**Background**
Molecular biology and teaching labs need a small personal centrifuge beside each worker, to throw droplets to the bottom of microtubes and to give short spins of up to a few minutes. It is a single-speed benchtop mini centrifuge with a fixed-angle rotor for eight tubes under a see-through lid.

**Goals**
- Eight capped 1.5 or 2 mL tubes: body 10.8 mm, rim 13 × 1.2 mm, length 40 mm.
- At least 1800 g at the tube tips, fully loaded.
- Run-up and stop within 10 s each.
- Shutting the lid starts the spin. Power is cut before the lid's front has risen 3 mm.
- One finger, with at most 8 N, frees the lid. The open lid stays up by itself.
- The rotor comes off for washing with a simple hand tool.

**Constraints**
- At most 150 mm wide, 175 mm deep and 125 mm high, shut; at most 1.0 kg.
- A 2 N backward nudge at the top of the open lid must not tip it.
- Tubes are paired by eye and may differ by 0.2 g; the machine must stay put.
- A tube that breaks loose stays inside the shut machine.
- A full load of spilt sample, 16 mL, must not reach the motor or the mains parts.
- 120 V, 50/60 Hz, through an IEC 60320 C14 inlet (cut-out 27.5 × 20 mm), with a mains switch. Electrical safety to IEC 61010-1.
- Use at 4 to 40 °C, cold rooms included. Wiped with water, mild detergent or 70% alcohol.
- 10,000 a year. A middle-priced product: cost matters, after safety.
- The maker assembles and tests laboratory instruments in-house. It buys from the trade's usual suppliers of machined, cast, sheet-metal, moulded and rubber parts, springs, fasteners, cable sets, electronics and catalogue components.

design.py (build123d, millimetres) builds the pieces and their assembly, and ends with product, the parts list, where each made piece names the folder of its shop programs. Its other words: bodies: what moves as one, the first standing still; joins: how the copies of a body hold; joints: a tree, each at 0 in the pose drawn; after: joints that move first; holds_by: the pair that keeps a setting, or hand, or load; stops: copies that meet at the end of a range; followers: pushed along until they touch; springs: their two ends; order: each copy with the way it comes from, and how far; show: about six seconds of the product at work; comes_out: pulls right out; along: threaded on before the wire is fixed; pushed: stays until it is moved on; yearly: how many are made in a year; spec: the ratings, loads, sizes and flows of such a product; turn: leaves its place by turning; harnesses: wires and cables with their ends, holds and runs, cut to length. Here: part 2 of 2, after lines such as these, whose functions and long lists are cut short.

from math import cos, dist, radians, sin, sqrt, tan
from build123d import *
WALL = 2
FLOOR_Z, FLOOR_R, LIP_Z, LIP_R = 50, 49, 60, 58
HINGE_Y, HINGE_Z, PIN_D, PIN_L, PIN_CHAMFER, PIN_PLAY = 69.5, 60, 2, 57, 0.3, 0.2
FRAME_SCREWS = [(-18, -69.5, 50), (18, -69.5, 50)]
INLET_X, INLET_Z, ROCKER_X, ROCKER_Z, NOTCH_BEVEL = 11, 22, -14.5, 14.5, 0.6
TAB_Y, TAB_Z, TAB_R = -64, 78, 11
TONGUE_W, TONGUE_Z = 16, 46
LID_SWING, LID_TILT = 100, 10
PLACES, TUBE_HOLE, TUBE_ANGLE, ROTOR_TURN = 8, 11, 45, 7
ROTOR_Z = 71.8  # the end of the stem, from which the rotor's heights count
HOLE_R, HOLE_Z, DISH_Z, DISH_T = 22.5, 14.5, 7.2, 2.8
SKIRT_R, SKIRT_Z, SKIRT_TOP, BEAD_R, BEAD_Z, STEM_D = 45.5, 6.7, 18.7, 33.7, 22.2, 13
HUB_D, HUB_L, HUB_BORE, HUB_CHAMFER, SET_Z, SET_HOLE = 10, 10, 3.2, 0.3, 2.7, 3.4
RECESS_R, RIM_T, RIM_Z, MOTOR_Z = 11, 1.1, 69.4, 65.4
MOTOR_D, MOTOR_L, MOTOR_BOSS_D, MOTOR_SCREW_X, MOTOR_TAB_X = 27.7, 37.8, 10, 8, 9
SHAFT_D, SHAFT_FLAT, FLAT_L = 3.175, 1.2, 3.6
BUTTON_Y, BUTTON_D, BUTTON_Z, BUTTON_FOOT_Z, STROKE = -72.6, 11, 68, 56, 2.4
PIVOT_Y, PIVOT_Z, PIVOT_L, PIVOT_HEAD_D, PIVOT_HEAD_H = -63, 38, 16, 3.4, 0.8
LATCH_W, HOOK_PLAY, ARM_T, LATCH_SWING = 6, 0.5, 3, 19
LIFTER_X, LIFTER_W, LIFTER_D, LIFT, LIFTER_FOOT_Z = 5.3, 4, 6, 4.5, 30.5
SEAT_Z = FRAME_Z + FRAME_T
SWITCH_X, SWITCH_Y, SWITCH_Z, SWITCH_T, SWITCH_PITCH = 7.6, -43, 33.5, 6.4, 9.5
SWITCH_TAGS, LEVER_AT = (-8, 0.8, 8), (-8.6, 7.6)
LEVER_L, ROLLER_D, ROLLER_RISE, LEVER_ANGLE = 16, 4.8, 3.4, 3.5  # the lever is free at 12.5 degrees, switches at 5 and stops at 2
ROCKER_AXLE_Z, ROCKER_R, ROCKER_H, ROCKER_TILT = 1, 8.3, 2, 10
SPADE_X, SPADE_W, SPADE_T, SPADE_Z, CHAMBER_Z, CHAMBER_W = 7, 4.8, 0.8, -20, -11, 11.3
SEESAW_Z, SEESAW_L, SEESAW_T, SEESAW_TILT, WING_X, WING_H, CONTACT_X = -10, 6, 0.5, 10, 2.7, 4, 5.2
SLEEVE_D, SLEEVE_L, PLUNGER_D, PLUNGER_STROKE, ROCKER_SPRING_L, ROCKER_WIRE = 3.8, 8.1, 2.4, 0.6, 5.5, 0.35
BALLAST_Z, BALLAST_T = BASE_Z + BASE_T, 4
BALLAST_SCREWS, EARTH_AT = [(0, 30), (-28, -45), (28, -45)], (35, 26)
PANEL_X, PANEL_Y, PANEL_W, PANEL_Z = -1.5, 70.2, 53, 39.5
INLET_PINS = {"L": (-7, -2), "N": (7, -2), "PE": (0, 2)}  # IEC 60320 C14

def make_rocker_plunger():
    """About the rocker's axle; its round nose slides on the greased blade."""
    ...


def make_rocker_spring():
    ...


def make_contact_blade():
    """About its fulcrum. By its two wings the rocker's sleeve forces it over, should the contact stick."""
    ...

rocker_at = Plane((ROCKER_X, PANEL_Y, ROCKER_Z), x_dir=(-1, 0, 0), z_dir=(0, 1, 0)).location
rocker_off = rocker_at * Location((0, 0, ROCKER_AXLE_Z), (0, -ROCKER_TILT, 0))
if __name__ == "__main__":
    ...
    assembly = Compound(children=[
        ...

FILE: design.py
        rocker_off * Pos(Z=-ROCKER_SPRING_L) * make_rocker_spring(),  # Rocker spring-1
        rocker_off * make_rocker_plunger(),  # Rocker plunger-1
        rocker_at * Location((0, 0, SEESAW_Z), (0, SEESAW_TILT, 0)) * make_contact_blade(),  # Contact blade-1
    ])

MOTOR = "brushed DC motor, can 27.7 x 38, 24 V 5 W, 7200 rpm unloaded, 0.96 A stalled, flatted 3.175 shaft"
ROCKER = "snap-in mains rocker switch 21 x 15, single pole, 6 A 250 V, 3 N; plunger spring 2 N/mm, free length 7.5 mm"
SWITCH = "changeover roller lever microswitch 20 x 10 x 6.4, 5 A, 0.5 N, solder tags"
LEVER_HINGE = [SWITCH_X - SWITCH_T / 2, SWITCH_Y - LEVER_AT[1], SWITCH_Z + LEVER_AT[0]]
ROCKER_AXLE, PLUNGER_WAY = [ROCKER_X, PANEL_Y + ROCKER_AXLE_Z, ROCKER_Z], [sin(radians(ROCKER_TILT)), cos(radians(ROCKER_TILT)), 0]
PLUNGER_TOP = [at - ROCKER_SPRING_L * way for at, way in zip(ROCKER_AXLE, PLUNGER_WAY)]
SET_WAY = [cos(radians(ROTOR_TURN)), sin(radians(ROTOR_TURN)), 0]
ABOVE, BELOW = {"from": [0, 0, 1]}, {"from": [0, 0, -1]}
FINGER_TAB, TUBE_MOUTH = [0, TAB_Y, TAB_Z + WALL / 2], [HOLE_R * SET_WAY[0], HOLE_R * SET_WAY[1], ROTOR_Z + HOLE_Z]
ROTOR_RIM = [0, 0.8 - SKIRT_R, ROTOR_Z + SKIRT_Z]
FORWARD, BACKWARD, RIGHT = [0, -1, 0], [0, 1, 0], [1, 0, 0]


def copies(name, *numbers):
    return [f"{name}-{n}" for n in numbers]


def thread(d, pitch, start, end):
    return {"male": False, "d": d, "pitch": pitch, "from": list(start), "to": list(end)}


def inlet_tab(pin):
    up, across = INLET_PINS[pin]
    return {"on": "Inlet-1", "by": "spade 6.3", "at": [INLET_X + across, PANEL_Y - 24, INLET_Z + up], "out": FORWARD, "row": [0, 0, 1]}


def rocker_tab(x):
    return {"on": "Power switch-1", "by": "spade 4.8", "at": [ROCKER_X - x, PANEL_Y + SPADE_Z, ROCKER_Z], "out": FORWARD, "row": [0, 0, 1]}


def solder_tags(on, out, tags):
    return {"on": on, "by": "solder", "at": [sum(c) / len(tags) for c in zip(*tags)], "out": out, "pins": {str(n): tag for n, tag in enumerate(tags, 1)}}


def act(name, joint, grip, at, by, curve):
    return {"act": name, "joint": joint, "from": curve[0][0], "to": curve[-1][0], "grip": grip, "at": at, "hold": "Housing-1", "by": by, "curve": curve, "source": "worked"}


def socket(ref):
    return {"board": "Supply board-1", "ref": ref}


product = {
    "name": "Benchtop mini centrifuge, 6000 rpm",
    "yearly": 10000,
    "pieces": {
        "Housing": {"folder": "housing", "material": "ABS V0", "finish": "#cfd0c8 plastic"},
        "Lid": {"folder": "lid", "material": "PC", "finish": "clear #8c84c8 plastic"},
        "Hinge pin": {"folder": "hinge_pin", "material": "stainless steel 420", "finish": "stainless steel"},
        "Rotor": {"folder": "rotor", "material": "ABS", "finish": "#2457a4 plastic"},
        "Hub": {"folder": "hub", "material": "brass C360", "finish": "brass", "threads": [thread(3, 0.5, (HUB_D / 2, 0, SET_Z), (HUB_BORE / 2, 0, SET_Z))]},
        "Shaft collar": {"folder": "collar", "material": "rubber NBR", "finish": "black rubber"},
        "Motor cone": {"folder": "motor_cone", "material": "ABS V0", "finish": "black plastic"},
        "Grommet": {"folder": "grommet", "material": "silicone", "finish": "black rubber"},
        "Button": {"folder": "button", "material": "ABS", "finish": "#2457a4 plastic"},
        "Latch frame": {"folder": "latch_frame", "material": "ABS V0", "finish": "black plastic"},
        "Latch": {"folder": "latch", "material": "acetal (POM)", "finish": "black plastic"},
        "Lifter": {"folder": "lifter", "material": "acetal (POM)", "finish": "black plastic"},
        "Pivot pin": {"folder": "pivot_pin", "material": "stainless steel 304", "finish": "stainless steel"},
        "Latch spring": {"folder": "latch_spring", "material": "stainless steel 304", "finish": "stainless steel"},
        "Lift spring": {"folder": "lift_spring", "material": "stainless steel 304", "finish": "stainless steel"},
        "Base": {"folder": "base", "material": "ABS V0", "finish": "black plastic"},
        "Sole": {"folder": "sole", "material": "rubber NBR", "finish": "black rubber"},
        "Ballast": {"folder": "ballast", "material": "mild steel S235", "finish": "zinc steel",
                    "threads": [thread(d, p, (*at, 0), (*at, BALLAST_T)) for at, d, p in [(s, 3, 0.5) for s in BALLAST_SCREWS] + [(EARTH_AT, 4, 0.7)]]},
        "Supply board": {"folder": "supply_board", "material": "FR4", "finish": "green circuit board"},
        "Motor": {"bought": MOTOR, "material": "steel", "finish": "zinc steel", "grams": 78,
                  "threads": [thread(2.5, 0.45, (0, y, 0), (0, y, -3)) for y in (-MOTOR_SCREW_X, MOTOR_SCREW_X)]},
        "Motor shaft": {"bought": MOTOR, "material": "steel", "finish": "steel", "grams": 1.5},
        "Inlet": {"bought": "IEC appliance inlet C14, 10 A, snap-in, 2 mm panel", "material": "pa6", "finish": "black plastic", "grams": 11},
        "Power switch": {"bought": ROCKER, "material": "pa66", "finish": "black plastic", "grams": 2.4},
        "Rocker": {"bought": ROCKER, "material": "pa66", "finish": "black plastic", "grams": 0.9},
        "Rocker plunger": {"bought": ROCKER, "material": "pa66", "finish": "white plastic", "grams": 0.03},
        "Rocker spring": {"bought": ROCKER, "material": "spring steel", "finish": "steel", "grams": 0.05},
        "Contact blade": {"bought": ROCKER, "material": "brass", "finish": "silver", "grams": 0.3},
        "Lid switch": {"bought": SWITCH, "material": "pbt", "finish": "black plastic", "grams": 1.6},
        "Switch lever": {"bought": SWITCH, "material": "stainless steel 301", "finish": "stainless steel", "grams": 0.25},
        "Mount washer": {"bought": "mudguard washer 3.2 x 15 x 1, zinc steel", "material": "steel", "finish": "zinc steel", "grams": 1.3},
        "Motor washer": {"bought": "toothed lock washer DIN6798 M2.5", "material": "steel", "finish": "zinc steel", "grams": 0.04},
        "Earth washer": {"bought": "toothed lock washer DIN6798 M4", "material": "steel", "finish": "zinc steel", "grams": 0.1},
        "Set screw": {"bought": "set screw ISO 4026, M3 x 5, with nylon locking patch", "material": "steel", "finish": "blackened steel", "grams": 0.25,
                      "threads": [{**thread(3, 0.5, (0, 0, 0), (0, 0, -5)), "male": True}]},
        "Motor screw": {"bought": "ISO7380 M2.5x5"},
        "Earth screw": {"bought": "ISO7045 M4x6"},
        "Ballast screw": {"bought": "ISO10642 M3x6"},
        "Mount screw": {"bought": "TAPPING 2.9x9.5"},
        "Switch screw": {"bought": "ISO7045 M2x12"},
        "Switch washer": {"bought": "ISO7089 M2"},
        "Switch nut": {"bought": "ISO10511 M2"},
        "Case screw": {"bought": "TAPPING 2.9x9.5"},
        "Board screw": {"bought": "TAPPING 2.9x9.5"},
    },
    "bodies": {"frame": ["Housing-1"], "lid": ["Lid-1", "Hinge pin-1"], "shaft": ["Motor shaft-1", "Shaft collar-1"],
               "rotor": ["Rotor-1", "Hub-1"], "set screw": ["Set screw-1"], "button": ["Button-1"], "latch": ["Latch-1"],
               "lifter": ["Lifter-1"], "lever": ["Switch lever-1"], "rocker": ["Rocker-1", "Rocker spring-1"],
               "plunger": ["Rocker plunger-1"], "contact": ["Contact blade-1"]},
    # The hinge pin, the pivot pin and the hub hold by knurls, which are drawn smooth
    "joins": [["Hinge pin-1", "Lid-1", "press"], ["Rotor-1", "Hub-1", "overmould"], ["Shaft collar-1", "Motor shaft-1", "press"],
              ["Pivot pin-1", "Latch frame-1", "press"], ["Sole-1", "Base-1", "glue"],
              ["Inlet-1", "Base-1", "snap"], ["Power switch-1", "Base-1", "snap"],
              *[[g, "Housing-1", "snap"] for g in copies("Grommet", 1, 2, 3)]],
    "joints": [
        {"name": "power", "type": "hinge", "on": "frame", "moves": "rocker", "at": ROCKER_AXLE, "axis": [0, 0, 1],
         "range": [0, 2 * ROCKER_TILT], "holds_by": ["Rocker plunger-1", "Contact blade-1"]},
        {"name": "plunger", "type": "slide", "on": "rocker", "moves": "plunger", "at": PLUNGER_TOP, "axis": PLUNGER_WAY, "range": [0, PLUNGER_STROKE]},
        {"name": "contact", "type": "hinge", "on": "frame", "moves": "contact", "at": [ROCKER_X, PANEL_Y + SEESAW_Z, ROCKER_Z], "axis": [0, 0, -1],
         "range": [0, 2 * SEESAW_TILT]},
        {"name": "button", "type": "slide", "on": "frame", "moves": "button", "at": [0, BUTTON_Y, BUTTON_Z], "axis": [0, 0, -1], "range": [0, STROKE]},
        {"name": "latch", "type": "hinge", "on": "frame", "moves": "latch", "at": [0, PIVOT_Y, PIVOT_Z], "axis": [1, 0, 0], "range": [0, LATCH_SWING]},
        # Latched, the lid stands HOOK_PLAY higher than drawn, against the hook; open, it rests on its heels by its weight
        {"name": "lid", "type": "hinge", "on": "frame", "moves": "lid", "at": [0, HINGE_Y, HINGE_Z], "axis": [-1, 0, 0],
         "range": [0, LID_SWING], "after": {"button": STROKE}, "holds_by": ["Latch-1", "Lid-1"]},
        {"name": "lifter", "type": "slide", "on": "frame", "moves": "lifter", "at": [LIFTER_X, PIVOT_Y, TONGUE_Z], "axis": [0, 0, 1], "range": [0, LIFT]},
        {"name": "lever", "type": "hinge", "on": "frame", "moves": "lever", "at": LEVER_HINGE, "axis": [1, 0, 0], "range": [2 - LEVER_ANGLE, 12.5 - LEVER_ANGLE]},
        {"name": "spin", "type": "hinge", "on": "frame", "moves": "shaft", "at": [0, 0, MOTOR_Z], "axis": [0, 0, 1]},
        {"name": "rotor", "type": "slide", "on": "shaft", "moves": "rotor", "at": [0, 0, ROTOR_Z], "axis": [0, 0, 1], "range": [0, 14], "comes_out": True,
         "after": {"button": STROKE, "lid": LID_SWING, "set screw": 720}, "holds_by": ["Set screw-1", "Motor shaft-1"]},
        {"name": "set screw", "type": "screw", "on": "rotor", "moves": "set screw", "at": [0, 0, ROTOR_Z + SET_Z], "axis": SET_WAY, "pitch": 0.5,
         "range": [0, 2880], "comes_out": True, "after": {"button": STROKE, "lid": LID_SWING}},
    ],
    "stops": [*[{"joint": "power", "at": at, "between": ["Rocker-1", "Power switch-1"]} for at in (0, 2 * ROCKER_TILT)],
              *[{"joint": "contact", "at": at, "between": ["Contact blade-1", "Power switch-1"]} for at in (0, 2 * SEESAW_TILT)],
              {"joint": "button", "at": 0, "between": ["Button-1", "Housing-1"]},
              {"joint": "button", "at": STROKE, "between": ["Button-1", "Latch frame-1"]},
              {"joint": "lid", "at": 0, "between": ["Lid-1", "Housing-1"]},
              {"joint": "lid", "at": LID_SWING, "between": ["Lid-1", "Housing-1"]},
              {"joint": "lifter", "at": LIFT, "between": ["Lifter-1", "Pivot pin-1"]},
              {"joint": "rotor", "at": 0, "between": ["Rotor-1", "Motor shaft-1"]},
              {"joint": "set screw", "at": 0, "between": ["Set screw-1", "Motor shaft-1"]}],
    # The closing lid's tongue also pushes the latch aside by its ramp, with no finger on the button
    "followers": [{"joint": "latch", "between": ["Latch-1", "Button-1"], "toward": -1},
                  {"joint": "lifter", "between": ["Lifter-1", "Lid-1"], "toward": 1},
                  {"joint": "lever", "between": ["Switch lever-1", "Lifter-1"], "toward": 1},
                  {"joint": "contact", "between": ["Contact blade-1", "Rocker-1"], "pushed": True},
                  {"joint": "plunger", "between": ["Rocker plunger-1", "Contact blade-1"], "toward": -1}],
    "springs": [{"copy": "Latch spring-1", "from": ["frame", [0, BUTTON_Y, SEAT_Z]], "to": ["latch", [0, BUTTON_Y, PIVOT_Z - ARM_T]]},
                {"copy": "Lift spring-1", "from": ["frame", [LIFTER_X, PIVOT_Y, SEAT_Z]], "to": ["lifter", [LIFTER_X, PIVOT_Y, LIFTER_FOOT_Z]]},
                {"copy": "Rocker spring-1", "from": ["rocker", ROCKER_AXLE], "to": ["plunger", PLUNGER_TOP]}],
    "order": [
        {"group": "drive", "steps": [{"put": ["Motor cone-1"]}, {"put": ["Motor-1", "Motor shaft-1"], **BELOW, "travel": 40},
                                     {"put": copies("Motor washer", 1, 2), **ABOVE, "travel": 20},
                                     {"put": copies("Motor screw", 1, 2), **ABOVE, "travel": 20}, {"put": ["Shaft collar-1"], **ABOVE, "travel": 20}]},
        {"group": "catch", "steps": [
            {"put": ["Latch frame-1"]}, {"put": ["Lid switch-1", "Switch lever-1"], "from": [-1, 0, 0], "travel": 35},
            {"put": copies("Switch screw", 1, 2), "from": [-1, 0, 0], "travel": 40},
            {"put": copies("Switch washer", 1, 2), "from": RIGHT, "travel": 20}, {"put": copies("Switch nut", 1, 2), "from": RIGHT, "travel": 20},
            {"put": ["Latch spring-1", "Lift spring-1"], **ABOVE, "travel": 30}, {"put": ["Latch-1"], **ABOVE, "travel": 20},
            {"put": ["Lifter-1"], **ABOVE, "travel": 45}, {"put": ["Pivot pin-1"], "from": [-1, 0, 0], "travel": 40}]},
        {"group": "base", "steps": [
            {"put": ["Base-1"]}, {"put": ["Ballast-1"], **ABOVE, "travel": 40}, {"put": copies("Ballast screw", 1, 2, 3), **BELOW, "travel": 10},
            {"put": ["Sole-1"], **BELOW, "travel": 10}, {"put": ["Inlet-1"], "from": [0, 1, 0], "travel": 30},
            {"put": ["Power switch-1", "Rocker-1", "Rocker spring-1", "Rocker plunger-1", "Contact blade-1"], "from": [0, 1, 0], "travel": 30},
            {"put": ["Earth washer-1"], **ABOVE, "travel": 35},
            {"put": ["Earth screw-1"], **ABOVE, "travel": 40}, {"put": ["Supply board-1"], **ABOVE, "travel": 35},
            {"put": copies("Board screw", 1, 2, 3, 4), **ABOVE, "travel": 40}]},
        # The hub is laid in the mould and the rotor is moulded round it
        {"group": "rotor", "steps": [{"put": ["Rotor-1"]}, {"put": ["Hub-1"], **BELOW, "travel": 12}]},
        {"put": ["Housing-1"]},
        {"put": copies("Grommet", 1, 2, 3), **BELOW, "travel": 50},
        {"put": ["@drive"], **ABOVE, "travel": 50},
        {"put": copies("Mount washer", 1, 2, 3), **BELOW, "travel": 50},
        {"put": copies("Mount screw", 1, 2, 3), **BELOW, "travel": 55},
        {"put": ["@rotor"], **ABOVE, "travel": 20},
        {"put": ["Set screw-1"], "from": SET_WAY, "travel": 60},
        {"put": ["Button-1"], **BELOW, "travel": 70},
        {"put": ["@catch"], **BELOW, "travel": 55},
        {"put": copies("Case screw", 5, 6), **BELOW, "travel": 50},
        # The lid goes in tilted, tongue first, and is lowered onto the hinge block
        {"put": ["Lid-1"], "turn": {"at": [0, TAB_Y, LIP_Z], "axis": RIGHT, "angle": LID_TILT}, "from": [0, -sin(radians(LID_TILT)), cos(radians(LID_TILT))], "travel": 55},
        {"put": ["Hinge pin-1"], "from": [1, 0, 0], "travel": 100},
        {"put": ["@base"], **BELOW, "travel": 50},
        {"put": copies("Case screw", 1, 2, 3, 4), **BELOW, "travel": 55},
    ],
    "harnesses": [
        {"name": "Earth lead", "after": "Earth screw-1",
         "ends": {"inlet": inlet_tab("PE"), "ring": {"on": "Earth washer-1", "by": "ring M4", "at": [*EARTH_AT, BALLAST_Z + BALLAST_T + 0.5], "out": [-1, 0, 0]}},
         "runs": [["inlet", 22, "ring"]], "wires": [["PE", "inlet.1", "ring.1", "AWG18 green-yellow"]]},
        {"name": "Live link", "after": "Board screw-4", "ends": {"inlet": inlet_tab("L"), "switch": rocker_tab(0)},
         "runs": [["inlet", 38, [-2, 26, 14], "switch"]], "wires": [["L", "inlet.1", "switch.1", "AWG20 brown", 0.3]]},
        {"name": "Mains lead", "after": "Board screw-4", "ends": {"board": socket("J1"), "inlet": inlet_tab("N"), "switch": rocker_tab(SPADE_X)},
         "holds": {"fork": {"at": [-25, 32, 29], "along": [1, 0, -1]}},
         "runs": [{"via": ["board", 38, [-38, 25, 44], [-33, 32, 40], "fork"], "cover": "sleeve"}, ["fork", 20, "switch"], {"via": ["fork", 40, "inlet"], "cover": "sleeve"}],
         "wires": [["L", "board.1", "switch.1", "AWG20 brown", 0.3], ["N", "board.3", "inlet.1", "AWG20 blue", 0.3]]},
        {"name": "Motor lead", "after": "@drive",
         "ends": {"board": socket("J2"), "motor": solder_tags("Motor-1", RIGHT, [[1.4, y, MOTOR_Z - MOTOR_L - 4] for y in (-MOTOR_TAB_X, MOTOR_TAB_X)])},
         "holds": {"relief": {"by": "tape", "on": "Motor-1", "at": [MOTOR_D / 2 + 1.5, 0, 31], "along": [0, 0, 1]}},
         "runs": [["motor", 18, "relief"], {"via": ["relief", 120, [18, 7, 36], [28, 15, 32], [44, 15, 31], [52, 2, 32], [46, -9, 34], [37, -16, 37], "board"], "cover": "twisted"}],
         "wires": [["MOTOR", "board.1", "motor.1", "AWG24 red", 0.5], ["GND", "board.2", "motor.2", "AWG24 black", 0.5]]},
        {"name": "Lid switch lead", "after": "@catch",
         "ends": {"board": socket("J3"),
                  "switch": solder_tags("Lid switch-1", BACKWARD, [[SWITCH_X - SWITCH_T / 2, SWITCH_Y + 9.3, SWITCH_Z + x] for x in SWITCH_TAGS])},
         "holds": {"relief": {"tie": "Latch frame-1", "at": [FRAME_SCREWS[1][0], FRAME_SCREWS[1][1] + 6.5, 32], "along": [0, 0, 1]}},
         "runs": [["switch", 70, [9, -24, 35], [15, -30, 42], [16, -50, 43], [18, -61, 41], "relief"],
                  ["relief", 120, [20, -61, 22], [36, -56, 22], [48, -46, 30], [44, -36, 40], [32, -44, 42], [22, -38, 40], "board"]],
         "wires": [["MOTOR", "board.1", "switch.1", "AWG24 red", 0.5], ["BRAKE", "board.2", "switch.3", "AWG24 white", 0.5],
                   ["RUN", "board.3", "switch.2", "AWG24 yellow", 0.5]]},
    ],
    "spec": {
        # The motor runs at about 6000 rpm with eight tubes and 6400 empty, and takes about 6 W from the mains; 12 W is the nameplate
        "size": [132, 156, 112], "grams": 774, "volts": 120, "watts": 12, "rpm": 6000, "rcf": 2000, "range_c": [4, 40],
        "mates": [["Rotor-1", "tube 1.5 hole"]], "meets": ["water", "ethanol"],
        "acts": [
            act("switch on", "power", "Rocker-1", [ROCKER_X - 6, PANEL_Y + 4, ROCKER_Z], ["Rocker spring-1", ["Rocker plunger-1", "Contact blade-1"]],
                [[0, 0], [0.2, 3], [7.7, 2.4], [12.3, -0.4], [2 * ROCKER_TILT, -1.1]]),
            act("press lid release", "button", "Button-1", [0, BUTTON_Y, BUTTON_Z], ["Latch spring-1", ["Latch-1", "Lid-1"]],
                [[0, 0], [0.1, 5], [1.3, 6.1], [1.5, 5.4], [STROKE, 6.1]]),
            act("open lid", "lid", "Lid-1", FINGER_TAB, ["Lift spring-1"], [[0, -2.5], [1.9, -1.2], [2.1, 0.3], [40, 0.15], [70, 0], [LID_SWING, -0.15]]),
            {"act": "tube from hole", "mate": "tube 1.5", "from": 0, "to": 38, "at": TUBE_MOUTH, "hold": "Rotor-1", "by": ["the tube's weight and sliding"],
             "curve": [[0, 0], [0.5, 0.05], [38, 0.03]], "source": "worked"},
            # The lid is open for this
            act("index rotor", "spin", "Rotor-1", ROTOR_RIM, ["the motor's brushes and magnets"], [[0, 0], [2, 4], [10, 3], [360 / PLACES, 3]]),
            act("shut lid", "lid", "Lid-1", FINGER_TAB, ["Lift spring-1", "Latch spring-1", ["Lid-1", "Latch-1"]],
                [[LID_SWING, 0.15], [70, 0], [2.6, -0.3], [2.4, 3], [1.5, 5.5], [1.3, 2.5], [0.2, 3.3], [0, 2.5]]),
            # The set screw is turned with a 1.5 mm hex key under the skirt
            act("loosen set screw", "set screw", "Set screw-1", [(SHAFT_FLAT + 5) * SET_WAY[0], (SHAFT_FLAT + 5) * SET_WAY[1], ROTOR_Z + SET_Z],
                [["Set screw-1", "Motor shaft-1"]], [[0, 300], [15, 10], [720, 5]]),
            act("lift rotor off", "rotor", "Rotor-1", ROTOR_RIM, [["Hub-1", "Motor shaft-1"]], [[0, 0], [0.2, 0.4], [HUB_L, 0.3], [14, 0.26]]),
        ],
    },
    "show": [{"move": {"power": 2 * ROCKER_TILT}, "seconds": 0.4}, {"move": {"spin": 1800}, "seconds": 2.2}, {"move": {"button": STROKE}, "seconds": 0.4},
             {"move": {"lid": LID_SWING}, "seconds": 1.2}, {"move": {"spin": 1890}, "seconds": 0.7}, {"move": {"lid": 0}, "seconds": 1},
             {"move": {"button": 0}, "seconds": 0.3}],
}
